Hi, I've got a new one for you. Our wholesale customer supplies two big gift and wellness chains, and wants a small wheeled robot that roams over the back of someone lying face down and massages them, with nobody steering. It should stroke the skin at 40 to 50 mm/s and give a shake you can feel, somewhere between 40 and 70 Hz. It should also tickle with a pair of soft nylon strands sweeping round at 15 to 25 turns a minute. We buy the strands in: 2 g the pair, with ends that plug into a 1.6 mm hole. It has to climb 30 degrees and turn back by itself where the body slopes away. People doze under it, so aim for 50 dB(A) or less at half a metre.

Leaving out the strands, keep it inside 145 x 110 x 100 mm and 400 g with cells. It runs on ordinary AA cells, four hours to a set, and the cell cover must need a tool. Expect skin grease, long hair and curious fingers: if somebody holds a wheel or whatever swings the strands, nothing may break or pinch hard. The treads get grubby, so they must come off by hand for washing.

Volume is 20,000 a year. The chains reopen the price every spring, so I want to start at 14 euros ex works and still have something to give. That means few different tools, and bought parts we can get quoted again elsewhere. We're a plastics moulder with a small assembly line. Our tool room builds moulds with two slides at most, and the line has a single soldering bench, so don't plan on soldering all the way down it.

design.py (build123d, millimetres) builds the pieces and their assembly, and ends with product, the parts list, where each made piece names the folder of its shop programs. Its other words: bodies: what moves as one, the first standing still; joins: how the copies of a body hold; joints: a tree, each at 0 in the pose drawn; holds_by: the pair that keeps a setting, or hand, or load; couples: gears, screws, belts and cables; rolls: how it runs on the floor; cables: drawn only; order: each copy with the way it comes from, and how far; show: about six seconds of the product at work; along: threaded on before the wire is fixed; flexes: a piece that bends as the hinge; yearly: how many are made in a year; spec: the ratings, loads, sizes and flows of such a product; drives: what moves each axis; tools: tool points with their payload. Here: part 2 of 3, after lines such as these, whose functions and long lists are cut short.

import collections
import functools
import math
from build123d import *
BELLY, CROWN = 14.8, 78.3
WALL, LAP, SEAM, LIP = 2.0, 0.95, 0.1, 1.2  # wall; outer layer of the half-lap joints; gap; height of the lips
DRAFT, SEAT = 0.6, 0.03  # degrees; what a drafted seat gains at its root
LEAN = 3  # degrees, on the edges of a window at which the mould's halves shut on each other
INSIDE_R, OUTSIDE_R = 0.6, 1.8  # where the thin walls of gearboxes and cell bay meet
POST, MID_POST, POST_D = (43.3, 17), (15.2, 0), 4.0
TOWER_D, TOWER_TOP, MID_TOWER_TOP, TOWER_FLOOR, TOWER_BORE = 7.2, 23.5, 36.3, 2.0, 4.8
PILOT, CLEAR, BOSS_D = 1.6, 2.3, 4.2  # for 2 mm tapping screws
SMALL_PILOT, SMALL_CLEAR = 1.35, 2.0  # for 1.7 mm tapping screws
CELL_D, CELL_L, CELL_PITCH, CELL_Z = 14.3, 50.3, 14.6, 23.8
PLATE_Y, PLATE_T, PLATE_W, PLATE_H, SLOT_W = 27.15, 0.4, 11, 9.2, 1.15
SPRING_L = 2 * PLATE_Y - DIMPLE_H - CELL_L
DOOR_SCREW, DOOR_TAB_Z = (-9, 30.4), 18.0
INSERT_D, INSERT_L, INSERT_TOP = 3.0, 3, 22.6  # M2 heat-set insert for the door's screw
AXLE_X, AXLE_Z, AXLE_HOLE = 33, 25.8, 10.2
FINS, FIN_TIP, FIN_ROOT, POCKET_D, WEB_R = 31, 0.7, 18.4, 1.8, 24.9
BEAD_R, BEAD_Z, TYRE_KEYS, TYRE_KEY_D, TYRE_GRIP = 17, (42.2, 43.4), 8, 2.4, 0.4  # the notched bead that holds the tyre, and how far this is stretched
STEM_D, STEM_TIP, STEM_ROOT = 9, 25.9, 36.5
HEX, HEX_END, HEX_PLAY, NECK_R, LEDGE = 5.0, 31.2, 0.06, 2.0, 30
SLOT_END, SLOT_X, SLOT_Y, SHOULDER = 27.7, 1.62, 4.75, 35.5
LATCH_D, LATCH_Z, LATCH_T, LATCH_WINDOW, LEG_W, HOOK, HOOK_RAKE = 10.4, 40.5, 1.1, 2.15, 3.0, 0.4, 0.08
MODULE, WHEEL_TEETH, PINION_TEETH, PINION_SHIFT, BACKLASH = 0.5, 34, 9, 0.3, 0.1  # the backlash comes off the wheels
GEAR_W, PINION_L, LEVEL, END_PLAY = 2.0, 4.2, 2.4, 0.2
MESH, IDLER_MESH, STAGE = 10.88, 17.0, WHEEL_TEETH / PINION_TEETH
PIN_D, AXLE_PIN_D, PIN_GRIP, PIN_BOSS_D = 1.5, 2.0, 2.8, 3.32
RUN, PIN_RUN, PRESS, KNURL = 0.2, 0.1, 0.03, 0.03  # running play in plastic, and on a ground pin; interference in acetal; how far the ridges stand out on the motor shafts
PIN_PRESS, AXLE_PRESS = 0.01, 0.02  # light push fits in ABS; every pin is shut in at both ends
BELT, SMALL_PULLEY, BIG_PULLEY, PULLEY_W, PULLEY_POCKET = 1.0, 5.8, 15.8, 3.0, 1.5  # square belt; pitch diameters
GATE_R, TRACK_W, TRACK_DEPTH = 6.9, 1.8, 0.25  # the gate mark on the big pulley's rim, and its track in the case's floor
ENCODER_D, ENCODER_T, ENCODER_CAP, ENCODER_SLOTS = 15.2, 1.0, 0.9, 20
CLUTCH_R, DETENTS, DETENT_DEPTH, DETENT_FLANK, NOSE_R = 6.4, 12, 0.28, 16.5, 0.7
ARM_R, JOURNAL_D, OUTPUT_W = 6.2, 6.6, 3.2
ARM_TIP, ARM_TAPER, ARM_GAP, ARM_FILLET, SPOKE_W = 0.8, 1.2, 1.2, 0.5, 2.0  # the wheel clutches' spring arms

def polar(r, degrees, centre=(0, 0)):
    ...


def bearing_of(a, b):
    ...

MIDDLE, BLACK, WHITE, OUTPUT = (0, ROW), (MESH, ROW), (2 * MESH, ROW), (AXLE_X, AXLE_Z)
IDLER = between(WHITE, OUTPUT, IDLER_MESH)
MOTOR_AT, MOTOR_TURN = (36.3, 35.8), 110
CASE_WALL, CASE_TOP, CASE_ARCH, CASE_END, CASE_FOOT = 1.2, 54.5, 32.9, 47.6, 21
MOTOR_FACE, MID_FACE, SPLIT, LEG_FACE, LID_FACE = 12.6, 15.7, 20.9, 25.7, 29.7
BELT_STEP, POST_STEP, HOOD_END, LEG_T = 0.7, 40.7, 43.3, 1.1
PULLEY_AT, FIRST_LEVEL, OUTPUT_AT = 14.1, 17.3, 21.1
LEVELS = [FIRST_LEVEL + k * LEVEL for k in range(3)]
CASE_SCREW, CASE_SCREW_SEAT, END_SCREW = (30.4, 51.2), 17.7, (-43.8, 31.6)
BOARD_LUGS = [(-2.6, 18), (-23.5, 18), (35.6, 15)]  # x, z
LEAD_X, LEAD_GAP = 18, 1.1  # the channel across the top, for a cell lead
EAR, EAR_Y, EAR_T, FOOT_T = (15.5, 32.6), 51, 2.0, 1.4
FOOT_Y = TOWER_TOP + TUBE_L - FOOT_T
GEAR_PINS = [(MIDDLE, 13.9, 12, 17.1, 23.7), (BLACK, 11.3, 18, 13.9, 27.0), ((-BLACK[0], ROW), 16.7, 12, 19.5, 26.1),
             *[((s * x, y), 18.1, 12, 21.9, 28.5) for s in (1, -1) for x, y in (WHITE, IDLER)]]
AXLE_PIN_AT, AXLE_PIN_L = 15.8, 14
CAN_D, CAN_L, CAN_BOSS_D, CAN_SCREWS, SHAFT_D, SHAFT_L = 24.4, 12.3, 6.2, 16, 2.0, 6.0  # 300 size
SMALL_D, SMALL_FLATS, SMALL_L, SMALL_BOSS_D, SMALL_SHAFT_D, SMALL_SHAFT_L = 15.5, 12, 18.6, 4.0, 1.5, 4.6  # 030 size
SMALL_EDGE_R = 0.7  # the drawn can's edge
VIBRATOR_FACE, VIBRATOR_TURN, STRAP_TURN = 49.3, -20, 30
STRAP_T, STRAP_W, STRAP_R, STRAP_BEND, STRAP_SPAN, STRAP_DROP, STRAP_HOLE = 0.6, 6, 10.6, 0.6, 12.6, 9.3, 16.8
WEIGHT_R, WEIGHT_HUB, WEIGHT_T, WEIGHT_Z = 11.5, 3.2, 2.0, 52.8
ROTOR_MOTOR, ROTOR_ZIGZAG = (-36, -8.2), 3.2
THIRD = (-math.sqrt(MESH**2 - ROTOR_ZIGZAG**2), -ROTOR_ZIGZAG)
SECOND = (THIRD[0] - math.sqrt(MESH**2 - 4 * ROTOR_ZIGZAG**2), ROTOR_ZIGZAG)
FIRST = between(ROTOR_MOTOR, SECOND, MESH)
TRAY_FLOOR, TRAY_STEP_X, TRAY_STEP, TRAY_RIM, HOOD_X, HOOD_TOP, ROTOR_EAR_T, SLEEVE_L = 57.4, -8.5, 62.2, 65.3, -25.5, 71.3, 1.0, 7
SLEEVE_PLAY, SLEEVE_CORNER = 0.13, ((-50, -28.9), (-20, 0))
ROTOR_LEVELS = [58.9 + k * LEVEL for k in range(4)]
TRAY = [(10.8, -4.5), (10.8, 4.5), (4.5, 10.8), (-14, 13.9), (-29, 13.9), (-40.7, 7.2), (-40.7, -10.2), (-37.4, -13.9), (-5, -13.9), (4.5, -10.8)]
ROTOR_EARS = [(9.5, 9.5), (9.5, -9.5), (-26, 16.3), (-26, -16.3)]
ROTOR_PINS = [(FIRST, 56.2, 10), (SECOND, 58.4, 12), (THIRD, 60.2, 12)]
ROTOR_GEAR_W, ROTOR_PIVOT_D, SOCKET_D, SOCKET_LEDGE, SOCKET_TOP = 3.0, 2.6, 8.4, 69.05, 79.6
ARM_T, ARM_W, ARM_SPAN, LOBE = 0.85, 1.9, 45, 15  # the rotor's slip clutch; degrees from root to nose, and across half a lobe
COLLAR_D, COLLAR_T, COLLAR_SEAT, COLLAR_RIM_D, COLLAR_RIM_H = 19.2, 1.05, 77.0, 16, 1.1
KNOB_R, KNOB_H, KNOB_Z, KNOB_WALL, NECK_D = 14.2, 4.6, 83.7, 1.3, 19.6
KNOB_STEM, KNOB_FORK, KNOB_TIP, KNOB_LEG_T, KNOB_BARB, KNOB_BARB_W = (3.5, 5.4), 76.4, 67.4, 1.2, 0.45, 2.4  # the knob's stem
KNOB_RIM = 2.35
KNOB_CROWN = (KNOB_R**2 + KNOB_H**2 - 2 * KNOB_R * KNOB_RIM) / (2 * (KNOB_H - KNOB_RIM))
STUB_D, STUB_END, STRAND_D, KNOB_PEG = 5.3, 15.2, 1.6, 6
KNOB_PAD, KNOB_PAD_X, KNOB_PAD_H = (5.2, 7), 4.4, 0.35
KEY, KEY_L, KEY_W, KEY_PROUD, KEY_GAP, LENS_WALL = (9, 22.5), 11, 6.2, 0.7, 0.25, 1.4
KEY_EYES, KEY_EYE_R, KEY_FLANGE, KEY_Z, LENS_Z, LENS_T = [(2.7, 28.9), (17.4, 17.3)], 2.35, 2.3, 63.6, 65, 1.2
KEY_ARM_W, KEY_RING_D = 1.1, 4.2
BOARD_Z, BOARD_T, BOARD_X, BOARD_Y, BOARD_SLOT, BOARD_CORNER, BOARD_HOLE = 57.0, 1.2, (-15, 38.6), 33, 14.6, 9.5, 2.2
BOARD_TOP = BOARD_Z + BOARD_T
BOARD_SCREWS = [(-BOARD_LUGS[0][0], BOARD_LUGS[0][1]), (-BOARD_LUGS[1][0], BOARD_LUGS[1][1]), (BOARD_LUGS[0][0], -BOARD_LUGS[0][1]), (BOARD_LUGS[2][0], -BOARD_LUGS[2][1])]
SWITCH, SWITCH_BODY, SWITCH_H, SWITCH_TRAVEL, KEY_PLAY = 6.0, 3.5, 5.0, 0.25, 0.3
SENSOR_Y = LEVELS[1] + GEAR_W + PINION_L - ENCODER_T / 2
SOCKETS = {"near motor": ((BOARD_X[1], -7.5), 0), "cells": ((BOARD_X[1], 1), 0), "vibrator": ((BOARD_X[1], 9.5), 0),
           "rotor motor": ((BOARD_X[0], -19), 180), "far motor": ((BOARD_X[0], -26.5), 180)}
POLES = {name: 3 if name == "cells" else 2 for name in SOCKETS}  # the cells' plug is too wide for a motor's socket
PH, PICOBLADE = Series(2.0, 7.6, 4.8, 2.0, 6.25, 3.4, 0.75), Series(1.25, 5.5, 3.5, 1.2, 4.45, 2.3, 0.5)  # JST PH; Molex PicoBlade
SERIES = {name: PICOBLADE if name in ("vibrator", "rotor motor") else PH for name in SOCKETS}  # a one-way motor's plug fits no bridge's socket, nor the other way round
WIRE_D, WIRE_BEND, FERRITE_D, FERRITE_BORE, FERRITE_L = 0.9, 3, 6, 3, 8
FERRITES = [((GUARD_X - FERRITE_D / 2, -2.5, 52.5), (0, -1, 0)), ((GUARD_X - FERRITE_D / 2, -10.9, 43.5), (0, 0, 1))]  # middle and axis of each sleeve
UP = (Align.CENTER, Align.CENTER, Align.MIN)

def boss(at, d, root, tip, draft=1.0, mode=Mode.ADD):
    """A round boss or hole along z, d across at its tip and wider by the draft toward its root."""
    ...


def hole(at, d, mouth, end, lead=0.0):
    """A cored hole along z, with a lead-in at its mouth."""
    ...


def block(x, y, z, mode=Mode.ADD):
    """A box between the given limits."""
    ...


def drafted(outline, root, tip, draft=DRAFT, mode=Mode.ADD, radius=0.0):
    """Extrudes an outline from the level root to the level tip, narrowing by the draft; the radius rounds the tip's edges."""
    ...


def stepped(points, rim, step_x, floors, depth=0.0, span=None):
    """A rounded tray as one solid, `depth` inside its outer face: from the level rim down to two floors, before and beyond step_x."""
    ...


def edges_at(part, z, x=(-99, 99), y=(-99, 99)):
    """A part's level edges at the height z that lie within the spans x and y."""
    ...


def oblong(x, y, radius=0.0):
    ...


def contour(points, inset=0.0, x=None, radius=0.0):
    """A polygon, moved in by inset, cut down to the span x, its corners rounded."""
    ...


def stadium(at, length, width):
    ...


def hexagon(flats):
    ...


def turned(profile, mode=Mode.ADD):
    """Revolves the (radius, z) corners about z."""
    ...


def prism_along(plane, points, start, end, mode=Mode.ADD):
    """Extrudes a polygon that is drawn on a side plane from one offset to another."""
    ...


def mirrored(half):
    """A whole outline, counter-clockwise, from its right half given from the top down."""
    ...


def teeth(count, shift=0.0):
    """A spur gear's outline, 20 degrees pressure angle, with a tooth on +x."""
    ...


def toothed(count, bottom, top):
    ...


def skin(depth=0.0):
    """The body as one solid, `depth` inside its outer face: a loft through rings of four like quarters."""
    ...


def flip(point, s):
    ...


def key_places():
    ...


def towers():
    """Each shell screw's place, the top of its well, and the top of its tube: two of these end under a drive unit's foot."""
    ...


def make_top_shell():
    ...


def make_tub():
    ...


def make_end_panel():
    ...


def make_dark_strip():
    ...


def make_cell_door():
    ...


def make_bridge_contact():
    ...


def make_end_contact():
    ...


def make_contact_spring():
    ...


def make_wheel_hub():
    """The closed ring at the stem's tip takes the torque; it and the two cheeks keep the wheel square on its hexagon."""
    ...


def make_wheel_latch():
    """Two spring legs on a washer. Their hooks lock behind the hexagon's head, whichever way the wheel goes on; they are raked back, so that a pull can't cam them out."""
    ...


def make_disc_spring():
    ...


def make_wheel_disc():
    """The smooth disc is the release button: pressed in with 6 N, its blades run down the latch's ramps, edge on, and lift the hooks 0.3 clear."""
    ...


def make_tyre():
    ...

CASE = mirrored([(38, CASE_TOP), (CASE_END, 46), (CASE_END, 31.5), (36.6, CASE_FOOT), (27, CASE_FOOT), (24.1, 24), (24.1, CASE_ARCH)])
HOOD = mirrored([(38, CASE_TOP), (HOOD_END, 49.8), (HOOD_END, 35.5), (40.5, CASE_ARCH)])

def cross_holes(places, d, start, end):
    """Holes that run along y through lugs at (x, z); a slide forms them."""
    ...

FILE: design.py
def pin_seat(at, mouth, floor):
    """A blind seat for a gear pin, under a tapered lead-in."""
    r, grip = (PIN_D - PIN_PRESS) / 2, min(PIN_GRIP, mouth - floor - 0.3)
    with BuildPart() as seat:
        turned([(0, floor), (r, floor), (r, floor + grip), (r + 0.15, mouth), (0, mouth)])
    add(seat.part.moved(Location(at)), mode=Mode.SUBTRACT)


def face_under(x):
    return MOTOR_FACE if x > BELT_STEP else MID_FACE


def case_tray(depth=0.0):
    return stepped(CASE, SPLIT, BELT_STEP, (MID_FACE, MOTOR_FACE), depth, (-POST_STEP, 60))


def case_notches():
    """Ways for the shell's post and for the belt."""
    with BuildPart() as ways:
        drafted(oblong((POST_STEP - 0.3, CASE_END - CASE_WALL - 0.05), (0, 70), 1.2), SPLIT, MOTOR_FACE + CASE_WALL, LEAN, radius=INSIDE_R)
        drafted(oblong((12.7, 27), (CASE_ARCH - 2.8, CASE_ARCH + 3.5), 1.2), SPLIT, MOTOR_FACE + CASE_WALL, LEAN, radius=INSIDE_R)
    return ways.part


def lid_notches():
    """The idlers and output gears pass under the skirt;"""
    with BuildPart() as ways:
        for s in (1, -1):
            drafted(oblong((s * 24, s * 70), (0, 51.7)), SPLIT, LEG_FACE - LEG_T, LEAN)
        drafted(oblong((BLACK[0] - 3.2, BLACK[0] + 3.2), (CASE_TOP - 3.5, CASE_TOP + 1.5)), SPLIT, LID_FACE - CASE_WALL, LEAN, radius=INSIDE_R)
    return ways.part


def make_drive_case():
    root = CASE_TOP - OUTSIDE_R - 0.5
    with BuildPart() as room:
        add(case_tray(CASE_WALL))
        for s in (1, -1):
            boss((s * CASE_SCREW[0], CASE_SCREW[1]), 6.2, MOTOR_FACE, SPLIT, mode=Mode.SUBTRACT)
            boss((s * AXLE_X, AXLE_Z), 4.6, MOTOR_FACE, SPLIT, mode=Mode.SUBTRACT)
    with BuildPart() as foot_tab:
        drafted(oblong((-POST[0] - 2.9, -POST[0] + 2.9), (FOOT_Y - SEAT, FOOT_Y + FOOT_T + SEAT)), SPLIT, POST[1] - 2.5)
        fillet(foot_tab.edges().filter_by(Axis.Y).group_by(Axis.Z)[0], 2.5)
    with BuildPart() as case:
        drafted(contour(CASE), SPLIT, SPLIT - CASE_WALL)
        add(case_tray())
        fillet(edges_at(case, SPLIT - CASE_WALL, (-POST_STEP - 0.1, -POST_STEP + 0.1)), INSIDE_R)
        for x, z in BOARD_LUGS:
            drafted(oblong((x - BOSS_D / 2, x + BOSS_D / 2), (root, BOARD_Z + SEAT)), SPLIT, face_under(x))
        for x in (s * LEAD_X + t * (LEAD_GAP + 1) / 2 for s in (1, -1) for t in (1, -1)):
            drafted(oblong((x - 0.53, x + 0.53), (root, BOARD_Z - 0.2)), SPLIT, MID_FACE)
        boss((-AXLE_X, AXLE_Z), 4.6, MID_FACE + 0.5, AXLE_PIN_AT - 1)
        for at, foot, *_ in GEAR_PINS:
            if foot - 1 < face_under(at[0]):
                boss(at, PIN_BOSS_D + 0.4, face_under(at[0]) + CASE_WALL, foot - 1)
        add(room.part, mode=Mode.SUBTRACT)
        add(case_notches(), mode=Mode.SUBTRACT)
        add(foot_tab.part)
        boss(END_SCREW, BOSS_D, SPLIT - 0.5, LEG_FACE - LEG_T)
        with BuildSketch(Plane.XY.offset(MOTOR_FACE + CASE_WALL)):
            with Locations(BLACK):
                Circle(GATE_R + TRACK_W / 2)
                Circle(GATE_R - TRACK_W / 2, mode=Mode.SUBTRACT)
        extrude(amount=-TRACK_DEPTH, mode=Mode.SUBTRACT)
        for at, foot, _, top, _ in GEAR_PINS:
            boss(at, PIN_BOSS_D, MID_FACE if at == MIDDLE else face_under(at[0]) + CASE_WALL - 0.1, top, 0.8)
            pin_seat(at, top, foot)
        for s in (1, -1):
            at = (s * CASE_SCREW[0], CASE_SCREW[1])
            boss(at, 4.1, MOTOR_FACE, CASE_SCREW_SEAT, mode=Mode.SUBTRACT)
            hole(at, CLEAR, CASE_SCREW_SEAT, SPLIT)
            hole((s * AXLE_X, AXLE_Z), AXLE_PIN_D - AXLE_PRESS, SPLIT, AXLE_PIN_AT, 0.3)
            hole(polar(s * CAN_SCREWS / 2, MOTOR_TURN, MOTOR_AT), 1.8, MOTOR_FACE, MOTOR_FACE + CASE_WALL)
        hole(MOTOR_AT, CAN_BOSS_D + 0.1, MOTOR_FACE, MOTOR_FACE + CASE_WALL, 0.3)
        hole(END_SCREW, SMALL_PILOT, LEG_FACE - LEG_T, SPLIT - CASE_WALL)
        cross_holes(BOARD_LUGS, SMALL_PILOT, CASE_TOP - CASE_WALL - 0.4, BOARD_Z + 1)
        cross_holes([(-POST[0], POST[1])], CLEAR, FOOT_Y - 0.2, FOOT_Y + FOOT_T + 0.2)
    return case.part


def make_drive_lid():
    under, ceiling = LEG_FACE - LEG_T, LID_FACE - CASE_WALL
    with BuildPart() as ear:
        drafted(oblong((-2.55, 2.55), (EAR_Y - SEAT, EAR_Y + EAR_T + SEAT)), ceiling + 0.5, EAR[1] + 2.5)
        fillet(ear.edges().filter_by(Axis.Y).group_by(Axis.Z)[-1], 2)
    with BuildPart() as lid:
        drafted(contour(HOOD), SPLIT, LID_FACE, radius=OUTSIDE_R)
        drafted(contour(CASE, 0.2), under, LEG_FACE, 0)
        fillet(edges_at(lid, LEG_FACE, (-HOOD_END, HOOD_END), (CASE_ARCH, CASE_TOP)), INSIDE_R)
        drafted(contour(HOOD, CASE_WALL), SPLIT, ceiling, mode=Mode.SUBTRACT, radius=INSIDE_R)
        add(lid_notches(), mode=Mode.SUBTRACT)
        for s in (1, -1):
            boss((s * CASE_SCREW[0], CASE_SCREW[1]), BOSS_D, ceiling + 0.5, SPLIT)
            add(ear.part.moved(Location((s * EAR[0], 0))))
        for at, foot, length, _, start in GEAR_PINS:
            if start < ceiling:
                boss(at, PIN_BOSS_D + 0.2, ceiling + 0.5, start)
            if foot + length + 1 > LID_FACE:
                boss(at, PIN_BOSS_D + 0.4, ceiling + 0.5, foot + length + 1.1)
        for at, foot, length, _, start in GEAR_PINS:
            hole(at, PIN_D + 0.1, start, foot + length + 0.1, 0.2)
        for s in (1, -1):
            hole((s * CASE_SCREW[0], CASE_SCREW[1]), PILOT, SPLIT, SPLIT + 6, 0.2)
            hole((s * AXLE_X, AXLE_Z), JOURNAL_D + RUN, under, LEG_FACE, 0.3)
        hole(END_SCREW, SMALL_CLEAR, under, LEG_FACE)
        cross_holes([(s * EAR[0], EAR[1]) for s in (1, -1)], CLEAR, EAR_Y - 0.2, EAR_Y + EAR_T + 0.2)
    return lid.part


def make_compound_gear():
    with BuildPart() as gear:
        toothed(WHEEL_TEETH, 0, GEAR_W)
        toothed(PINION_TEETH, GEAR_W, GEAR_W + PINION_L)
        hole((0, 0), PIN_D + PIN_RUN, 0, GEAR_W + PINION_L, 0.2)
    return gear.part


def pulley(pitch_d):
    floor, rim, middle = (pitch_d - BELT) / 2, (pitch_d + BELT) / 2 + 0.1, PULLEY_W / 2
    turned([(0, 0), (rim, 0), (rim, middle - 0.7), (floor, middle - 0.55), (floor, middle + 0.55), (rim, middle + 0.7), (rim, PULLEY_W), (0, PULLEY_W)])


def make_motor_pulley():
    with BuildPart() as wheel:
        pulley(SMALL_PULLEY)
        hole((0, 0), SHAFT_D - PRESS, 0, PULLEY_W, 0.3)
    return wheel.part


def make_pulley_gear():
    top = LEVELS[1] - END_PLAY - PULLEY_AT
    with BuildPart() as wheel:
        pulley(BIG_PULLEY)
        turned([(2.2, 0), (BIG_PULLEY / 2 - 1.9, 0), (BIG_PULLEY / 2 - 2.1, PULLEY_POCKET), (2.4, PULLEY_POCKET)], Mode.SUBTRACT)
        toothed(PINION_TEETH, PULLEY_W, top)
        hole((0, 0), PIN_D + PIN_RUN, 0, top, 0.2)
    return wheel.part


def make_encoder_disc():
    """Its toothed pocket sits on the end of a pinion; the lid keeps it there."""
    with BuildPart() as disc:
        with BuildSketch():
            Circle(ENCODER_D / 2)
            with PolarLocations(ENCODER_D / 2, ENCODER_SLOTS, 180 / ENCODER_SLOTS):
                Rectangle(3.6, 1.0, mode=Mode.SUBTRACT)
        extrude(amount=ENCODER_T)
        boss((0, 0), 8, ENCODER_T, ENCODER_T + ENCODER_CAP, 0)
        drafted(teeth(PINION_TEETH, PINION_SHIFT).scale(0.995), 0, ENCODER_T, 0, Mode.SUBTRACT)
        hole((0, 0), PIN_D + 2 * RUN, ENCODER_T, ENCODER_T + ENCODER_CAP)
    return disc.part


def detent_ring():
    """The pocket of a slip clutch, with shallow vees all round."""
    deepest = CLUTCH_R + DETENT_DEPTH
    half = math.degrees(DETENT_DEPTH / math.tan(math.radians(DETENT_FLANK)) / CLUTCH_R)
    with BuildSketch() as pocket:
        Circle(CLUTCH_R)
        with PolarLocations(0, DETENTS):
            Polygon((0, 0), polar(CLUTCH_R, -half), (deepest, 0), polar(CLUTCH_R, half), align=None)
    return pocket.sketch


def noses(count, inner):
    """Round noses that sit in the vees, on springs whose inner face has the radius `inner`."""
    with BuildSketch() as outline:
        with PolarLocations(CLUTCH_R + DETENT_DEPTH - NOSE_R, count):
            Circle(NOSE_R)
        Circle(inner + 0.2, mode=Mode.SUBTRACT)
    return outline.sketch


def make_output_gear():
    with BuildPart() as gear:
        toothed(WHEEL_TEETH, 0, OUTPUT_W)
        drafted(detent_ring(), 1, OUTPUT_W, 0, Mode.SUBTRACT)
        hole((0, 0), AXLE_PIN_D + PIN_RUN, 0, 1, 0.2)
    return gear.part


def sector(inner, outer, start, end):
    """A piece of a ring, between two angles."""
    with BuildSketch() as outline:
        with BuildLine():
            for r in (inner, outer):
                ThreePointArc(*[polar(r, a) for a in (start, (start + end) / 2, end)])
            for a in (start, end):
                Line(polar(inner, a), polar(outer, a))
        make_face()
    return outline.sketch


def clutch_plate():
    """Two spokes, each with a tapered spring arm to either side. Whichever way the gear drives, two arms lead and two trail, so it slips alike both ways."""
    pitch = 360 / DETENTS
    with BuildSketch() as window:
        with Locations((ARM_TAPER, 0)):
            Circle(ARM_R - ARM_TIP - ARM_TAPER)
        add(oblong((SPOKE_W / 2, ARM_R), (-ARM_R, ARM_R)), mode=Mode.INTERSECT)
        add(oblong((JOURNAL_D / 2, CLUTCH_R), (-ARM_GAP / 2, ARM_GAP / 2)))
    with BuildSketch() as arms:
        Circle(ARM_R)
        with PolarLocations(0, 2):
            add(window.sketch, mode=Mode.SUBTRACT)
        Circle(JOURNAL_D / 2)
        fillet([v for v in arms.vertices() if math.isclose(abs(v.X), SPOKE_W / 2, abs_tol=0.01)], ARM_FILLET)
    with BuildSketch() as plate:
        add(arms.sketch, rotation=pitch / 2)
        for turn in (0, pitch):
            add(noses(2, ARM_R - ARM_TIP), rotation=turn)
    return plate.sketch


def make_clutch_hub():
    """Greased, it slips at about 65 mN m either way. The spokes bear on the lid when the wheel is pulled."""
    foot, shoulder, corner = OUTPUT_AT + 1, OUTPUT_AT + OUTPUT_W, HEX / 2 + 0.5
    with BuildPart() as hub:
        drafted(clutch_plate(), foot, shoulder, 0)
        boss((0, 0), JOURNAL_D, shoulder, STEM_TIP, 0)
        drafted(hexagon(HEX), STEM_TIP, HEX_END - 0.5, 0)
        drafted(hexagon(HEX), HEX_END - 0.5, HEX_END, 30)
        turned([(corner, SLOT_END + 0.1), (NECK_R, LEDGE - 0.5), (NECK_R, LEDGE), (corner, LEDGE)], Mode.SUBTRACT)
        hole((0, 0), AXLE_PIN_D + PIN_RUN, foot, AXLE_PIN_AT + AXLE_PIN_L + END_PLAY, 0.3)  # blind, so that it keeps the pin in
    return hub.part


def make_belt():
    with BuildPart() as belt:
        with BuildSketch():
            for more, mode in ((BELT, Mode.ADD), (-BELT, Mode.SUBTRACT)):
                line, lean = bearing_of(BLACK, MOTOR_AT), math.degrees(math.acos((BIG_PULLEY - SMALL_PULLEY) / 2 / math.dist(BLACK, MOTOR_AT)))
                big = [polar((BIG_PULLEY + more) / 2, line + a, BLACK) for a in (lean, 180, -lean)]
                small = [polar((SMALL_PULLEY + more) / 2, line + a, MOTOR_AT) for a in (-lean, 0, lean)]
                with BuildLine():
                    ThreePointArc(*big)
                    ThreePointArc(*small)
                    Line(big[2], small[0])
                    Line(small[2], big[0])
                make_face(mode=mode)
        extrude(amount=BELT / 2, both=True)
    return belt.part


# ================================================================ vibrator
def make_vibrator_bracket():
    """A strap over the motor's face, which lies at z = 0."""
    t, r, foot = STRAP_T, STRAP_BEND, -STRAP_DROP
    with BuildPart() as strap:
        with BuildSketch(Plane.XZ) as section:
            Polygon((STRAP_SPAN, 0), (STRAP_SPAN, foot), (STRAP_HOLE, foot), (STRAP_HOLE, foot + t), (STRAP_SPAN + t, foot + t), (STRAP_SPAN + t, t),
                    (-STRAP_SPAN - t, t), (-STRAP_SPAN - t, foot + t), (-STRAP_HOLE, foot + t), (-STRAP_HOLE, foot), (-STRAP_SPAN, foot), (-STRAP_SPAN, 0), align=None)
            for x, z, radius in ((STRAP_SPAN, 0, r), (STRAP_SPAN + t, foot + t, r), (STRAP_SPAN + t, t, r + t), (STRAP_SPAN, foot, r + t)):
                fillet([v for v in section.vertices() if math.dist((abs(v.X), v.Y), (x, z)) < 0.01], radius)
        extrude(amount=STRAP_W / 2, both=True)
        boss((0, 0), 2 * STRAP_R, 0, t, 0)
        hole((0, 0), CAN_BOSS_D + 0.1, 0, t)
        for s in (1, -1):
            with BuildSketch(Plane.XY.offset(foot)):
                with Locations((s * STRAP_HOLE, 0)):
                    Circle(STRAP_W / 2)
                    Rectangle(STRAP_W, STRAP_W + 1, align=(Align.MAX if s > 0 else Align.MIN, Align.CENTER), mode=Mode.SUBTRACT)
            extrude(amount=t)
            hole((s * STRAP_HOLE, 0), CLEAR, foot, foot + t)
            hole(polar(s * CAN_SCREWS / 2, VIBRATOR_TURN - STRAP_TURN), 1.8, 0, t)
    return strap.part


def make_eccentric_weight():
    with BuildPart() as weight:
        with BuildSketch() as outline:
            Circle(WEIGHT_R)
            Rectangle(2 * WEIGHT_R, 3 * WEIGHT_R, align=(Align.MIN, Align.CENTER), mode=Mode.SUBTRACT)
            Circle(WEIGHT_HUB)
            fillet([v for v in outline.vertices() if abs(v.X) < 0.01], 1)
        extrude(amount=WEIGHT_T)
        hole((0, 0), SHAFT_D, 0, WEIGHT_T)
    return weight.part


# ================================================================ top rotor
def rotor_ears(bottom):
    for at in ROTOR_EARS:
        with BuildSketch(Plane.XY.offset(bottom)) as ear:
            root = (at[0], at[1] * 0.77) if at[0] < 0 else (at[0] * 0.7, at[1] * 0.7)
            with Locations(Pos((at[0] + root[0]) / 2, (at[1] + root[1]) / 2) * Rot(Z=bearing_of(root, at))):
                SlotCenterToCenter(math.dist(root, at), 4.8)
        extrude(ear.sketch, amount=ROTOR_EAR_T)


def can_outline(more=0.0):
    """The 030-size motor seen along its shaft."""
    with BuildSketch() as outline:
        Circle(SMALL_D / 2 + more)
        Rectangle(2 * SMALL_D, SMALL_FLATS + 2 * more, mode=Mode.INTERSECT)
    return outline.sketch


def rotor_tray(depth=0.0):
    return stepped(TRAY, TRAY_RIM, TRAY_STEP_X, (TRAY_FLOOR, TRAY_STEP), depth)


def make_rotor_case():
    floor = TRAY_FLOOR + CASE_WALL
    with BuildPart() as sleeve:
        drafted(can_outline(1.22), floor, TRAY_FLOOR - SLEEVE_L)
        drafted(can_outline(SLEEVE_PLAY), TRAY_FLOOR - SLEEVE_L, TRAY_FLOOR, mode=Mode.SUBTRACT, radius=INSIDE_R)
    with BuildSketch() as corner:  # over the sleeve the wall's draft runs the other way
        add(contour(TRAY, -0.1))
        add(oblong(*SLEEVE_CORNER), mode=Mode.INTERSECT)
    with BuildPart() as room:
        add(rotor_tray(CASE_WALL))
        for (at, *_), level in zip(ROTOR_PINS, ROTOR_LEVELS):
            boss(at, PIN_BOSS_D, TRAY_FLOOR, level - END_PLAY, 0.8, Mode.SUBTRACT)
    with BuildPart() as case:
        add(rotor_tray())
        drafted(corner.sketch, TRAY_FLOOR, TRAY_RIM)
        rotor_ears(TRAY_RIM - ROTOR_EAR_T)
        add(room.part, mode=Mode.SUBTRACT)
        add(sleeve.part.moved(Location(ROTOR_MOTOR)))
        for (at, foot, _), level in zip(ROTOR_PINS, ROTOR_LEVELS):
            if foot - 1 < TRAY_FLOOR:
                boss(at, PIN_BOSS_D + 0.4, TRAY_FLOOR + 0.5, foot - 1)
            pin_seat(at, level - END_PLAY, foot)
        hole(ROTOR_MOTOR, SMALL_BOSS_D + 0.1, TRAY_FLOOR, floor, 0.3)
        hole((0, 0), ROTOR_PIVOT_D - 0.4, TRAY_STEP + CASE_WALL, TRAY_STEP, 0.2)
        for at in ROTOR_EARS:
            hole(at, CLEAR, TRAY_RIM, TRAY_RIM - ROTOR_EAR_T)
    return case.part


def make_rotor_lid():
    ceiling, high, thrust = HOOD_TOP - CASE_WALL, (HOOD_X, 60), ROTOR_LEVELS[3] + ROTOR_GEAR_W + END_PLAY
    with BuildPart() as lid:
        drafted(contour(TRAY), TRAY_RIM, TRAY_RIM + CASE_WALL / 2, 0)
        drafted(contour(TRAY), TRAY_RIM + CASE_WALL / 2, TRAY_RIM + CASE_WALL, 45)  # the bevel clears the dome
        drafted(contour(TRAY, 0, high), TRAY_RIM, HOOD_TOP, radius=OUTSIDE_R)
        fillet(edges_at(lid, TRAY_RIM + CASE_WALL, (HOOD_X - 0.1, HOOD_X + 0.1)), INSIDE_R)
        rotor_ears(TRAY_RIM)
        drafted(contour(TRAY, CASE_WALL, high, INSIDE_R + 0.1), TRAY_RIM, ceiling, mode=Mode.SUBTRACT, radius=INSIDE_R)
        boss(SECOND, PIN_BOSS_D + 0.2, ceiling + 0.5, ROTOR_LEVELS[1] + GEAR_W + PINION_L + END_PLAY)
        boss((0, 0), SOCKET_D + 3, ceiling + 0.5, thrust)
        for (at, foot, length), level in zip(ROTOR_PINS, ROTOR_LEVELS):
            start = level + GEAR_W + PINION_L + END_PLAY
            boss(at, PIN_BOSS_D + 0.4, max(start, ceiling if at != FIRST else 0) + 0.5, foot + length + 1.1)
            hole(at, PIN_D + 0.1, start, foot + length + 0.1, 0.2)
        hole((0, 0), SOCKET_D + RUN, thrust, HOOD_TOP, 0.3)
        for at in ROTOR_EARS:
            hole(at, CLEAR, TRAY_RIM, TRAY_RIM + CASE_WALL)
    return lid.part


def make_motor_pinion():
    with BuildPart() as pinion:
        toothed(PINION_TEETH, 0, GEAR_W + 0.8)
        hole((0, 0), SMALL_SHAFT_D - PRESS, 0, GEAR_W + 0.8, 0.2)
    return pinion.part


def socket_slots():
    """Two slots from below, whose ends are the ledges for the knob's barbs."""
    leg = KNOB_STEM[1] / 2 - KNOB_BARB
    with BuildPart() as slots:
        for s in (1, -1):
            drafted(oblong((-KNOB_BARB_W / 2 - 0.2, KNOB_BARB_W / 2 + 0.2), (s * (leg - 0.2), s * (leg + 0.85))), ROTOR_LEVELS[3], SOCKET_LEDGE)
    return slots.part


def make_rotor_gear():
    """The last gear turns on the socket's tube, and drives it only through the detents in its underside."""
    foot = ROTOR_LEVELS[3]
    with BuildPart() as gear:
        toothed(WHEEL_TEETH, foot, foot + ROTOR_GEAR_W)
        drafted(detent_ring(), foot, foot + ARM_W, 0, Mode.SUBTRACT)
        hole((0, 0), SOCKET_D + PIN_RUN, foot + ARM_W, foot + ROTOR_GEAR_W, 0.2)
    return gear.part


def socket_plate():
    """Two solid lobes, each with a spring arm to either side. Two arms lead and two trail, as in the wheels' clutches, so it slips alike both ways."""
    nose = LOBE + ARM_SPAN
    with BuildSketch() as plate:
        Circle(SOCKET_D / 2)
        with PolarLocations(0, 2):
            add(sector(SOCKET_D / 2 - 1, ARM_R - ARM_T / 2, -LOBE, LOBE))
            add(sector(ARM_R - ARM_T, ARM_R, -nose - 10, nose + 10))
        for turn in (-nose, nose):
            add(noses(2, ARM_R - ARM_T), rotation=turn)
    return plate.sketch


def make_rotor_socket():
    """It slips in its gear at about 20 mN m, which is 2 N at the knob's neck. The oblong bore takes the knob two ways, and it latches in both."""
    foot, r, pivot = ROTOR_LEVELS[3], SOCKET_D / 2, ROTOR_PIVOT_D / 2
    x, y = (v / 2 + 0.05 for v in KNOB_STEM)
    with BuildPart() as socket:
        drafted(socket_plate(), foot, foot + ARM_W, 0)
        turned([(0, TRAY_STEP), (pivot - 0.3, TRAY_STEP), (pivot - 0.3, TRAY_STEP + CASE_WALL + END_PLAY), (pivot + 0.3, TRAY_STEP + CASE_WALL + END_PLAY), (pivot + 0.3, foot),
                (r, foot), (r, foot + ARM_W), (r - 0.14, SOCKET_TOP - 0.2), (r - 0.3, SOCKET_TOP), (0, SOCKET_TOP)])
        drafted(oblong((-x - 0.3, x + 0.3), (-y - 0.3, y + 0.3)), SOCKET_TOP, SOCKET_TOP - 0.3, 45, Mode.SUBTRACT)
        drafted(oblong((-x, x), (-y, y)), SOCKET_TOP, KNOB_FORK - 0.1, 0, Mode.SUBTRACT)
        prism_along(Plane.YZ, mirrored([(y, KNOB_FORK - 0.1), (y - KNOB_BARB, KNOB_FORK - 0.9)]), -KNOB_BARB_W / 2 - 0.2, KNOB_BARB_W / 2 + 0.2, Mode.SUBTRACT)
        drafted(oblong((-x, x), (-y + KNOB_BARB - 0.07, y - KNOB_BARB + 0.07)), KNOB_FORK, foot + 1, 0.55, Mode.SUBTRACT)
        add(socket_slots(), mode=Mode.SUBTRACT)
    return socket.part


def make_crown_collar():
    """Its raised rim stands inside the knob's neck, and keeps hair from the socket."""
    r, rim, top = COLLAR_D / 2, COLLAR_RIM_D / 2, COLLAR_T + COLLAR_RIM_H
    with BuildPart() as collar:
        turned([(0, 0), (r, 0), (r, COLLAR_T), (rim, COLLAR_T), (rim, top - 0.3), (rim - 0.3, top), (rim - 1.1, top), (rim - 1.2, COLLAR_T), (0, COLLAR_T)])
        hole((0, 0), SOCKET_D + 0.5, COLLAR_T, 0)
    return collar.part


def flattened_ball(s, more=0.0):
    """Half the knob's ball, above (1) or below (-1) z = 0: a rim arc that blends into a crown arc."""
    centre, rim = (KNOB_R - KNOB_RIM, 0), KNOB_RIM + more
    blend = bearing_of((0, KNOB_H - KNOB_CROWN), centre)
    with BuildPart() as ball:
        with BuildSketch(Plane.XZ):
            with BuildLine():
                ThreePointArc(*[polar(rim, s * a, centre) for a in (0, blend / 2, blend)])
                TangentArc((0, s * (KNOB_H + more)), polar(rim, s * blend, centre), tangent=(1, 0))
                Polyline((0, s * (KNOB_H + more)), (0, 0), (KNOB_R + more, 0))
            make_face()
        revolve()
    return ball.part.rotate(Axis.Z, 65)


def knob_half(s):
    """Half the ball with its two strand stubs."""
    add(flattened_ball(s))
    with BuildSketch(Plane.YZ) as stub:
        Circle(STUB_D / 2)
        Rectangle(20, 20, align=(Align.CENTER, Align.MIN if s > 0 else Align.MAX), mode=Mode.INTERSECT)
    extrude(stub.sketch, amount=STUB_END, both=True)


def knob_room(s):
    add(flattened_ball(s, -KNOB_WALL), mode=Mode.SUBTRACT)
    Cylinder(STRAND_D / 2, 2 * STUB_END, rotation=(0, 90, 0), mode=Mode.SUBTRACT)


def make_knob_base():
    """The solid top of its stem takes torque and side loads; two legs below it snap under the socket's ledges, and pull out with about 20 N."""
    foot, floor, fork, tip, ledge = (z - KNOB_Z for z in (CROWN, SOCKET_TOP, KNOB_FORK, KNOB_TIP, SOCKET_LEDGE))
    x, y = (v / 2 for v in KNOB_STEM)
    leg = y - KNOB_BARB
    with BuildPart() as base:
        knob_half(-1)
        with BuildSketch(Plane.XZ) as neck:
            Polygon((0, foot - 0.05), (NECK_D / 2, foot + 0.15), (NECK_D / 2, foot + 2.8), (0, foot + 2.8), align=None)
            fillet(neck.vertices().sort_by_distance((NECK_D, foot, 0))[0], 0.6)
        revolve()
        knob_room(-1)
        boss((0, 0), NECK_D - 2 * KNOB_WALL - 0.4, 0, floor + KNOB_WALL, 2, Mode.SUBTRACT)
        boss((0, 0), NECK_D - 2 * KNOB_WALL, floor, floor + KNOB_WALL, 0)
        hole((0, 0), NECK_D - 2 * KNOB_WALL, foot - 1, floor)
        drafted(oblong((-x, x), (-y, y), 0.4), floor, fork, 0)
        for s in (1, -1):
            block((0.1 - x, x - 0.1), (s * (leg - KNOB_LEG_T), s * leg), (tip, fork))
            prism_along(Plane.YZ, [(s * leg, ledge + 0.02), (s * y, ledge - 0.12), (s * y, ledge - 0.55), (s * leg, tip)], -KNOB_BARB_W / 2, KNOB_BARB_W / 2)
            boss((0, s * KNOB_PEG), 3.6, floor + 1, 0)
            hole((0, s * KNOB_PEG), 1.6, 0, -2.6, 0.2)
    return base.part


def make_knob_cap():
    with BuildPart() as pads:
        add(flattened_ball(1, KNOB_PAD_H))
        with BuildSketch(Plane.XY.offset(KNOB_H - KNOB_WALL)):
            with Locations((KNOB_PAD_X, 0), (-KNOB_PAD_X, 0)):
                RectangleRounded(*KNOB_PAD, 0.5)
        extrude(amount=3, mode=Mode.INTERSECT)
    with BuildPart() as cap:
        knob_half(1)
        add(pads.part)
        knob_room(1)
        for s in (1, -1):
            boss((0, s * KNOB_PEG), 1.5, KNOB_H - 1.2, -2, 0.5)
    return cap.part

# ================================================================ keys
def lens_bore(at):
    with BuildPart() as bore:
        drafted(stadium(at, KEY_L + 2 * KEY_GAP + 0.2, KEY_W + 2 * KEY_GAP + 0.2), LENS_Z, CROWN, 0.5)
    return bore.part


def key_lens(s):
    (at, eyes), foot = key_places()[s < 0], LENS_Z
    more = 2 * (KEY_GAP + LENS_WALL + 0.03)
    with BuildPart() as lens:
        drafted(stadium(at, KEY_L + more, KEY_W + more), foot, CROWN, 0.5)
        add(skin(), mode=Mode.INTERSECT)
        for eye in eyes:
            with BuildSketch(Plane.XY.offset(foot)):
                with Locations(Pos((at[0] + eye[0]) / 2, (at[1] + eye[1]) / 2) * Rot(Z=bearing_of(at, eye))):
                    SlotCenterToCenter(math.dist(at, eye), 2 * KEY_EYE_R)
            extrude(amount=LENS_T)
            hole(eye, SMALL_CLEAR, foot, foot + LENS_T)
        add(lens_bore(at), mode=Mode.SUBTRACT)
    return lens.part


def key_arms(s):
    """A flange on each long side, and from each a thin arm that curls round the key's end to a ring."""
    (at, eyes), reach, outer = key_places()[s < 0], (KEY_L - KEY_W) / 2, KEY_W / 2 + KEY_FLANGE
    with BuildSketch() as arms:
        add(oblong((at[0] - reach, at[0] + reach), (at[1] - outer, at[1] + outer)))
        for eye in eyes:
            end = (at[0] + math.copysign(reach, eye[0] - at[0]), at[1])
            start, stop = math.copysign(90, at[1] - eye[1]), bearing_of(end, eye)
            with Locations(end):
                add(sector(outer - KEY_ARM_W, outer, *((start % 360, stop % 360) if eye[0] < at[0] else (start, stop))))
            root = polar(outer - KEY_ARM_W / 2, stop, end)
            with Locations(Pos((root[0] + eye[0]) / 2, (root[1] + eye[1]) / 2) * Rot(Z=stop)):
                SlotCenterToCenter(math.dist(root, eye), KEY_ARM_W + 0.1)
    return arms.sketch


def key_cap(s):
    """A hollow key that slides in its lens, with its cross rib on a tactile switch. It hangs on two spring arms, whose rings lie under the lens's screws."""
    (at, eyes), shoulder = key_places()[s < 0], LENS_Z - KEY_PLAY
    with BuildPart() as room:
        drafted(stadium(at, KEY_L - 2, KEY_W - 2), KEY_Z, CROWN, 0.5)
        add(skin(LAP + SEAM - KEY_PROUD / 2), mode=Mode.INTERSECT)
        drafted(oblong((at[0] - 0.7, at[0] + 0.7), (at[1] - KEY_W, at[1] + KEY_W)), CROWN, KEY_Z, 0.55, Mode.SUBTRACT)
    with BuildPart() as key:
        drafted(stadium(at, KEY_L + 0.2, KEY_W + 0.2), shoulder, CROWN, 0.5)
        add(skin(-KEY_PROUD), mode=Mode.INTERSECT)
        fillet(key.faces().sort_by(Axis.Z)[-1].edges(), KEY_PROUD - 0.1)
        drafted(stadium(at, KEY_L + 0.2, KEY_W + 0.2), KEY_Z, shoulder, 0)
        drafted(key_arms(s), KEY_Z, shoulder, 0)
        for eye in eyes:
            boss(eye, KEY_RING_D, KEY_Z, LENS_Z, 0)
            hole(eye, SMALL_CLEAR, KEY_Z, LENS_Z)
        add(room.part, mode=Mode.SUBTRACT)
        block((at[0] - 0.55, at[0] + 0.55), (at[1] - 1.4, at[1] + 1.4), (BOARD_TOP + SWITCH_H, KEY_Z))
    return key.part


def make_power_lens():
    return key_lens(1)


def make_mode_lens():
    return key_lens(-1)


def make_power_key():
    return key_cap(1)


def make_mode_key():
    return key_cap(-1)


# ================================================================ board
def board_outline():
    (x0, x1), y, c = BOARD_X, BOARD_Y, BOARD_CORNER
    with BuildSketch() as outline:
        Polygon((x0, 2.5 - y), (x0 + 2.5, -y), (x1 - c, -y), (x1, c - y), (x1, y - c), (x1 - c, y), (x0 + 2.5, y), (x0, y - 2.5), align=None)
        with BuildSketch(mode=Mode.SUBTRACT):
            with Locations((-BOARD_SLOT, 0)):
                SlotCenterToCenter(2 * BOARD_SLOT, 2 * BOARD_SLOT)
            with Locations((MID_POST[0] - 2, 0)):
                SlotCenterToCenter(4, 6.2)
            with Locations((EAR[0], EAR[1]), (EAR[0], -EAR[1])):
                Circle(2.6)
    return outline.sketch


def socket_pins(name):
    """Where a socket's pins pass through the board, from pin 1 on."""
    (mouth, turn), poles, series = SOCKETS[name], POLES[name], SERIES[name]
    return [polar((k - (poles - 1) / 2) * series.pitch, turn + 90, polar(-series.setback, turn, mouth)) for k in range(poles)]


def make_main_board():
    with BuildPart() as board:
        extrude(board_outline(), amount=BOARD_T)
        for at in BOARD_SCREWS:
            hole(at, BOARD_HOLE, 0, BOARD_T)
        for name in SOCKETS:
            for at in socket_pins(name):
                hole(at, SERIES[name].hole, 0, BOARD_T)
    return board.part


# ================================================================ bought parts
def screw(d, length, head_d, head_h, point):
    """A pan head screw with a cross recess."""
    with BuildPart() as part:
        turned([(0, -length), (d * (0.1 if point > d / 2 else 0.375), -length), (d / 2, point - length), (d / 2, 0), (head_d / 2, 0), (head_d / 2, 0.55 * head_h), (0.34 * head_d, head_h), (0, head_h)])
        for a, b in ((0.27, 0.06), (0.06, 0.27)):
            block((-a * head_d, a * head_d), (-b * head_d, b * head_d), (0.45 * head_h, head_h), Mode.SUBTRACT)
    return part.part


def tapping_screw(d, length):
    return screw(d, length, 1.9 * d, 0.83 * d, 0.8 * d)


def dowel(d, length):
    with BuildPart() as pin:
        boss((0, 0), d, 0, length, 0)
        chamfer(pin.edges().filter_by(GeomType.CIRCLE), d / 10)
    return pin.part


def make_cell():
    with BuildPart() as cell:
        r = CELL_D / 2
        turned([(0, 0), (r - 0.4, 0), (r, 0.5), (r, CELL_L - 1.7), (r - 0.4, CELL_L - 1.2), (2.55, CELL_L - 1.2), (2.55, CELL_L), (0, CELL_L)])
    return cell.part


def make_motor_can():
    """The face is at z = 0; the leads leave at +x, by the back."""
    with BuildPart() as can:
        boss((0, 0), CAN_D, -CAN_L, 0, 0)
        fillet(can.edges().filter_by(GeomType.CIRCLE), 0.5)
        boss((0, 0), CAN_BOSS_D, 0, 1.2, 0)
        boss((0, 0), 6.4, -CAN_L, -CAN_L - 1, 0)
        block((CAN_D / 2 - 1, CAN_D / 2 + 0.4), (-2, 2), (-CAN_L + 0.4, -CAN_L + 2.4))
        hole((0, 0), SHAFT_D + 0.06, 1.2, -CAN_L + 1)
        for a in range(0, 360, 60):
            hole(polar(CAN_SCREWS / 2, a), 1.6, 0, -2.6)
        for s in (1, -1):
            drafted(stadium((0, s * 7), 6, 3), -CAN_L, -CAN_L + 0.4, 0, Mode.SUBTRACT)
    return can.part


def make_small_motor_can():
    with BuildPart() as can:
        drafted(can_outline(), -SMALL_L, 0, 0, radius=SMALL_EDGE_R)
        boss((0, 0), SMALL_BOSS_D, 0, 1, 0)
        boss((0, 0), 5, -SMALL_L, -SMALL_L - 1, 0)
        for s in (1, -1):
            block((s * 6, s * 6.4), (-0.9, 0.9), (-SMALL_L - 2, -SMALL_L))
        hole((0, 0), SMALL_SHAFT_D + 0.06, 1, -SMALL_L + 1)
    return can.part


def motor_shaft(d, inside, outside):
    """The end has a straight knurl."""
    with BuildPart() as shaft:
        boss((0, 0), d, -inside + 1.05, outside, 0)
        chamfer(shaft.edges().sort_by(Axis.Z)[-1], 0.2)
        with BuildSketch(Plane.XY.offset(2)):
            with PolarLocations(d / 2 + KNURL - 0.15, 12):
                RegularPolygon(0.15, 4)
        extrude(amount=outside - 2.4)
    return shaft.part


def make_switch():
    with BuildPart() as switch:
        Box(SWITCH, SWITCH, SWITCH_BODY, align=UP)
        hole((0, 0), 3.5, SWITCH_BODY, SWITCH_BODY - 1.5 - SWITCH_TRAVEL)
    return switch.part


def make_plunger():
    with BuildPart() as plunger:
        boss((0, 0), 3.4, SWITCH_BODY - 1.5, SWITCH_H, 0)
    return plunger.part


def make_interrupter():
    """It hangs under the board, whose underside is z = 0."""
    with BuildPart() as fork:
        block((-2.1, 2.1), (-2.8, 2.8), (-7.8, 0))
        block((-3, 3), (-1.1, 1.1), (-8, -5), Mode.SUBTRACT)
    return fork.part


def make_socket(poles):
    """JST S2B-PH-K or S3B-PH-K; the mouth is at x = 0 and faces +x."""
    row = (poles - 1) * PH.pitch / 2
    with BuildPart() as socket:
        block((-PH.deep, 0), (-row - 1.95, row + 1.95), (0, PH.high))
        block((-4.85, 0), (-row - 1.37, row + 1.37), (0.63, 4.17), Mode.SUBTRACT)
        block((-4.85, 0), (-0.55, 0.55), (4, PH.high), Mode.SUBTRACT)
        for k in range(poles):
            boss((-PH.setback, k * PH.pitch - row), 0.6, 0, -PH.tail, 0)
    return socket.part


def make_plug(poles):
    """JST PHR-2 or PHR-3, as it sits in its socket; the rib on top keys it."""
    row = (poles - 1) * PH.pitch / 2
    with BuildPart() as plug:
        block((-4.85, 0), (-row - 1.4, row + 1.4), (0.6, 4.2))
        block((0, PH.plug_out), (-row - 1.9, row + 1.9), (0.3, PH.high))
        block((-4, 0), (-0.45, 0.45), (4.2, PH.high))
    return plug.part


def make_small_socket():
    """Molex PicoBlade 53048-0210; the mouth is at x = 0 and faces +x."""
    row = PICOBLADE.pitch / 2
    with BuildPart() as socket:
        block((-PICOBLADE.deep, 0), (-row - 1.5, row + 1.5), (0, PICOBLADE.high))
        block((-2.8, 0), (-row - 0.92, row + 0.92), (0.53, 2.87), Mode.SUBTRACT)
        block((-2.8, 0), (-0.55, 0.55), (2.7, PICOBLADE.high), Mode.SUBTRACT)
        for s in (1, -1):
            boss((-PICOBLADE.setback, s * row), 0.35, 0, -PICOBLADE.tail, 0)
    return socket.part


def make_small_plug():
    """Molex PicoBlade 51021-0200, as it sits in its socket; the rib on top keys it."""
    row = PICOBLADE.pitch / 2
    with BuildPart() as plug:
        block((-2.8, 0), (-row - 0.95, row + 0.95), (0.5, 2.9))
        block((0, PICOBLADE.plug_out), (-row - 1.5, row + 1.5), (0.3, PICOBLADE.high))
        block((-2.4, 0), (-0.45, 0.45), (2.9, PICOBLADE.high))
    return plug.part


def make_ferrite():
    with BuildPart() as sleeve:
        boss((0, 0), FERRITE_D, -FERRITE_L / 2, FERRITE_L / 2, 0)
        hole((0, 0), FERRITE_BORE, -FERRITE_L / 2, FERRITE_L / 2)
    return sleeve.part


def make_insert():
    with BuildPart() as insert:
        boss((0, 0), INSERT_D, 0, -INSERT_L, 0)
        hole((0, 0), 2, 0, -INSERT_L)
    return insert.part


# ================================================================ places
SIDES = {"near": Plane.XZ.location, "far": Rot(Z=180) * Plane.XZ.location}
DOWN = Rot(X=180)


def meshed(at, count, mate_at, mate_count, mate_turn):
    """The angle at which a gear's teeth fall into those of its mate."""
    line = bearing_of(mate_at, at)
    return (line + 180 + 180 / count + (line - mate_turn) * mate_count / count) % 360


def drive_train():
    """Each gear of a drive unit: name -> centre, level, angle."""
    train = {"middle gear": (MIDDLE, LEVELS[0], 0), "pulley": (BLACK, PULLEY_AT, meshed(BLACK, PINION_TEETH, MIDDLE, WHEEL_TEETH, 0))}
    for s, end in ((1, "first"), (-1, "second")):
        mate, turn = MIDDLE, 0
        for name, (x, y), level, mate_count in (("black gear", BLACK, LEVELS[1], PINION_TEETH), ("white gear", WHITE, LEVELS[2], PINION_TEETH),
                                                ("idler", IDLER, LEVELS[2], WHEEL_TEETH), ("wheel", OUTPUT, OUTPUT_AT, WHEEL_TEETH)):
            mate, turn = (s * x, y), meshed((s * x, y), WHEEL_TEETH, mate, mate_count, turn)
            train[f"{end} {name}"] = (mate, level, turn)
    return train


def rotor_train():
    """The top rotor's gears, from the crown back to the motor: centre, level, angle."""
    train = [((0, 0), ROTOR_LEVELS[3], 0)]
    for at, level in ((THIRD, ROTOR_LEVELS[2]), (SECOND, ROTOR_LEVELS[1]), (FIRST, ROTOR_LEVELS[0]), (ROTOR_MOTOR, ROTOR_LEVELS[0] - 0.2)):
        train.append((at, level, meshed(at, PINION_TEETH, train[-1][0], WHEEL_TEETH, train[-1][2])))
    return train


def placed(at, level, turn=0):
    return Pos(*at, level) * Rot(Z=turn)


TRAIN, ROTOR_TRAIN = drive_train(), rotor_train()
ENDS = ("first", "second")
WHITE_GEARS = ["middle gear"] + [f"{end} {name}" for end in ENDS for name in ("white gear", "idler")]
FIN_TURN = {"first": -89, "second": -93.4}


def in_drives(*places):
    return [side * place for side in SIDES.values() for place in places]


def wheel_places():
    """The detents let a wheel stand at any multiple of their pitch from its gear."""
    pitch = 360 / DETENTS
    return in_drives(*[placed(TRAIN[f"{end} wheel"][0], 0, TRAIN[f"{end} wheel"][2] % pitch) for end in ENDS])


def tyre_turn(end):
    """The keys let the tyre stand at any multiple of their pitch; this one puts a fin on the floor."""
    start, fin = TRAIN[f"{end} wheel"][2] % (360 / DETENTS), 360 / FINS
    return min((k * 360 / TYRE_KEYS for k in range(TYRE_KEYS)), key=lambda a: abs((start + a - FIN_TURN[end] + fin / 2) % fin - fin / 2))


def bay_end(s, x):
    """A place on the back of a contact at the bay's far (1) or near (-1) end, z toward the cells."""
    return Rot(Z=90 - 90 * s) * Pos(x, PLATE_Y + PLATE_T, CELL_Z) * Rot(X=90)


MOTOR_PLACES = in_drives(placed(MOTOR_AT, MOTOR_FACE, MOTOR_TURN)) + [placed((0, 0), VIBRATOR_FACE, VIBRATOR_TURN)]
SOCKET_PLACES = {name: placed(at, BOARD_TOP, turn) for name, (at, turn) in SOCKETS.items()}
DRIVE_SOCKETS, SMALL_SOCKETS = ([SOCKET_PLACES[name] for name in names] for names in (("near motor", "far motor"), ("vibrator", "rotor motor")))
FERRITE_PLACES = [Plane(at, z_dir=way).location for at, way in FERRITES]
MINUS_ENDS = [bay_end(1, CELL_PITCH), bay_end(-1, 0), bay_end(1, -CELL_PITCH)]

if __name__ == "__main__":
    panel, strip, bridge, spring, cell = make_end_panel(), make_dark_strip(), make_bridge_contact(), make_contact_spring(), make_cell()
    hub, disc, tyre, case, lid = make_wheel_hub(), make_wheel_disc(), make_tyre(), make_drive_case(), make_drive_lid()
    latch, disc_spring, end_contact = make_wheel_latch(), make_disc_spring(), make_end_contact()
    gear, output_gear, clutch, encoder, belt = make_compound_gear(), make_output_gear(), make_clutch_hub(), make_encoder_disc(), make_belt()
    small_pulley, big_pulley, can, shaft = make_motor_pulley(), make_pulley_gear(), make_motor_can(), motor_shaft(SHAFT_D, CAN_L, SHAFT_L)
    switch, plunger, interrupter, socket, plug, ferrite = make_switch(), make_plunger(), make_interrupter(), make_socket(2), make_plug(2), make_ferrite()
    small_socket, small_plug = make_small_socket(), make_small_plug()
    pin_12, pin_18, axle_pin = dowel(PIN_D, 12), dowel(PIN_D, 18), dowel(AXLE_PIN_D, AXLE_PIN_L)
    screw_5, screw_6, screw_8, shell_screw = tapping_screw(1.7, 5), tapping_screw(2, 6), tapping_screw(2, 8), tapping_screw(2, 30)
    motor_screw, vibrator_screw, key_screw = screw(1.6, 3, 3.2, 1.3, 0.2), screw(1.6, 2.5, 3.2, 1.3, 0.2), tapping_screw(1.7, 6)
    assembly = Compound(children=[
        Location() * make_tub(),  # Tub-1
        Location() * make_top_shell(),  # Top shell-1
        *[Rot(Z=a) * panel for a in (0, 180)],  # End panel
        *[Rot(Z=a) * strip for a in (0, 180)],  # Dark strip
        Location() * make_cell_door(),  # Cell door-1
        bay_end(-1, CELL_PITCH) * end_contact,  # Plus contact-1
        bay_end(1, CELL_PITCH) * end_contact,  # Minus contact-1
        *[place * bridge for place in (bay_end(-1, -CELL_PITCH), bay_end(1, -CELL_PITCH))],  # Bridge contact
        *[place * Pos(Z=PLATE_T) * spring for place in MINUS_ENDS],  # Contact spring
        *[place * Pos(Z=PLATE_T + SPRING_L) * cell for place in MINUS_ENDS],  # Cell
        *[place * case for place in SIDES.values()],  # Drive case
        *[place * lid for place in SIDES.values()],  # Drive lid
        *[place * can for place in MOTOR_PLACES],  # Motor
        *[place * shaft for place in MOTOR_PLACES],  # Motor shaft
        *[place * small_pulley for place in in_drives(placed(MOTOR_AT, PULLEY_AT))],  # Motor pulley
        *[place * belt for place in in_drives(Pos(Z=PULLEY_AT + PULLEY_W / 2))],  # Belt
        *[place * big_pulley for place in in_drives(placed(*TRAIN["pulley"]))],  # Pulley gear
        *[place * gear for place in in_drives(*[placed(*TRAIN[name]) for name in WHITE_GEARS]) + [placed(*g) for g in ROTOR_TRAIN[1:4]]],  # White gear
        *[place * gear for place in in_drives(*[placed(*TRAIN[f"{end} black gear"]) for end in ENDS])],  # Black gear
        *[place * encoder for place in in_drives(placed(BLACK, SENSOR_Y - ENCODER_T / 2, TRAIN["first black gear"][2]))],  # Encoder disc
        *[place * output_gear for place in in_drives(*[placed(*TRAIN[f"{end} wheel"]) for end in ENDS])],  # Output gear
        *[place * clutch for place in wheel_places()],  # Clutch hub
        *[place * hub for place in wheel_places()],  # Wheel hub
        *[place * Rot(Z=tyre_turn(end)) * tyre for place, end in zip(wheel_places(), 2 * ENDS)],  # Tyre
        *[place * disc for place in wheel_places()],  # Wheel disc
        *[place * latch for place in wheel_places()],  # Wheel latch
        *[place * Pos(Z=LATCH_Z + LATCH_T) * disc_spring for place in wheel_places()],  # Disc spring
        *[place * pin_12 for place in in_drives(*[placed(at, foot) for at, foot, length, *_ in GEAR_PINS if length == 12]) + [placed(at, foot) for at, foot, _ in ROTOR_PINS[1:]]],  # Gear pin
        *[place * pin_18 for place in in_drives(placed(*GEAR_PINS[1][:2]))],  # Pulley pin
        placed(*ROTOR_PINS[0][:2]) * dowel(PIN_D, ROTOR_PINS[0][2]),  # Short pin-1
        *[place * axle_pin for place in in_drives(*[placed((s * AXLE_X, AXLE_Z), AXLE_PIN_AT) for s in (1, -1)])],  # Axle pin
        placed((0, 0), VIBRATOR_FACE, STRAP_TURN) * make_vibrator_bracket(),  # Vibrator bracket-1
        Pos(Z=WEIGHT_Z) * make_eccentric_weight(),  # Eccentric weight-1
        Location() * make_rotor_case(),  # Rotor case-1
        Location() * make_rotor_lid(),  # Rotor lid-1
        placed(ROTOR_MOTOR, TRAY_FLOOR) * make_small_motor_can(),  # Rotor motor-1
        placed(ROTOR_MOTOR, TRAY_FLOOR) * motor_shaft(SMALL_SHAFT_D, SMALL_L, SMALL_SHAFT_L),  # Rotor motor shaft-1
        placed(*ROTOR_TRAIN[4]) * make_motor_pinion(),  # Motor pinion-1
        Location() * make_rotor_gear(),  # Rotor gear-1
        Location() * make_rotor_socket(),  # Rotor socket-1
        Pos(Z=COLLAR_SEAT) * make_crown_collar(),  # Crown collar-1
        Pos(Z=KNOB_Z) * make_knob_base(),  # Knob base-1
        Pos(Z=KNOB_Z) * make_knob_cap(),  # Knob cap-1
        Location() * make_power_lens(),  # Power lens-1
        Location() * make_mode_lens(),  # Mode lens-1
        Location() * make_power_key(),  # Power key-1
        Location() * make_mode_key(),  # Mode key-1
        Pos(Z=BOARD_Z) * make_main_board(),  # Main board-1
        *[placed(at, BOARD_TOP) * switch for at, _ in key_places()],  # Tactile switch
        *[placed(at, BOARD_TOP) * plunger for at, _ in key_places()],  # Switch plunger
        *[placed(flip((BLACK[0], -SENSOR_Y), s), BOARD_Z) * interrupter for s in (1, -1)],  # Photo interrupter
        *[place * socket for place in DRIVE_SOCKETS],  # Socket
        *[place * plug for place in DRIVE_SOCKETS],  # Plug
        *[place * small_socket for place in SMALL_SOCKETS],  # Small socket
        *[place * small_plug for place in SMALL_SOCKETS],  # Small plug
        SOCKET_PLACES["cells"] * make_socket(POLES["cells"]),  # Cell socket-1
        SOCKET_PLACES["cells"] * make_plug(POLES["cells"]),  # Cell plug-1
        *[place * ferrite for place in FERRITE_PLACES],  # Ferrite
        *[place * Pos(s * CAN_SCREWS / 2, 0, CASE_WALL) * motor_screw for place in MOTOR_PLACES[:2] for s in (1, -1)],  # Motor screw
        *[MOTOR_PLACES[2] * Pos(s * CAN_SCREWS / 2, 0, STRAP_T) * vibrator_screw for s in (1, -1)],  # Vibrator screw
        *[place * screw_8 for place in in_drives(*[placed((s * CASE_SCREW[0], CASE_SCREW[1]), CASE_SCREW_SEAT) * DOWN for s in (1, -1)])],  # Case screw
        *[place * screw_5 for place in in_drives(placed(END_SCREW, LEG_FACE))],  # Lid screw
        *[placed((s * EAR[0], t * EAR[1]), EAR_Y + EAR_T) * screw_8 for t in (-1, 1) for s in (1, -1)],  # Drive screw
        *[placed(polar(s * STRAP_HOLE, STRAP_TURN), VIBRATOR_FACE - STRAP_DROP + STRAP_T) * screw_6 for s in (1, -1)],  # Bracket screw
        *[placed(at, BOARD_TOP) * screw_5 for at in BOARD_SCREWS],  # Board screw
        *[placed(at, TRAY_RIM - ROTOR_EAR_T) * DOWN * screw_6 for at in ROTOR_EARS],  # Rotor screw
        *[placed(at, KEY_Z) * DOWN * key_screw for _, eyes in key_places() for at in eyes],  # Key screw
        *[placed(at, well - TOWER_FLOOR) * DOWN * shell_screw for at, well, _ in towers()],  # Shell screw
        placed(DOOR_SCREW, DOOR_TAB_Z - 1.3) * DOWN * screw(2, 6, 4, 1.6, 0.24),  # Door screw-1
        placed(DOOR_SCREW, INSERT_TOP) * make_insert(),  # Door insert-1
    ])


# ================================================================ the product
PINK, WHITE_PLASTIC, CREAM = "#fb2877 plastic", "#f7f7f5 plastic", "#ece6c8 plastic"
Y, Z, BELOW = [0, 1, 0], [0, 0, 1], [0, 0, -1]
WHEEL_RATIO, ROTOR_RATIO = BIG_PULLEY / SMALL_PULLEY * STAGE**3, STAGE**4
CAN_RATED, CAN_STALL, CAN_RPM = 0.00048, 0.0025, 2830  # N m, at 3 V
SMALL_RATED, SMALL_STALL, SMALL_RPM = 0.00012, 0.00075, 3760  # N m, at the 1.4 V to which the controller holds the rotor's motor; loaded to three quarters of its clutch's slip
EFFICIENCY, CLUTCH_SLIP, ROTOR_SLIP, PACE = 0.6, 0.065, 0.02, 45  # of a gear train; N m of a wheel's clutch and of the rotor's, greased; mm/s
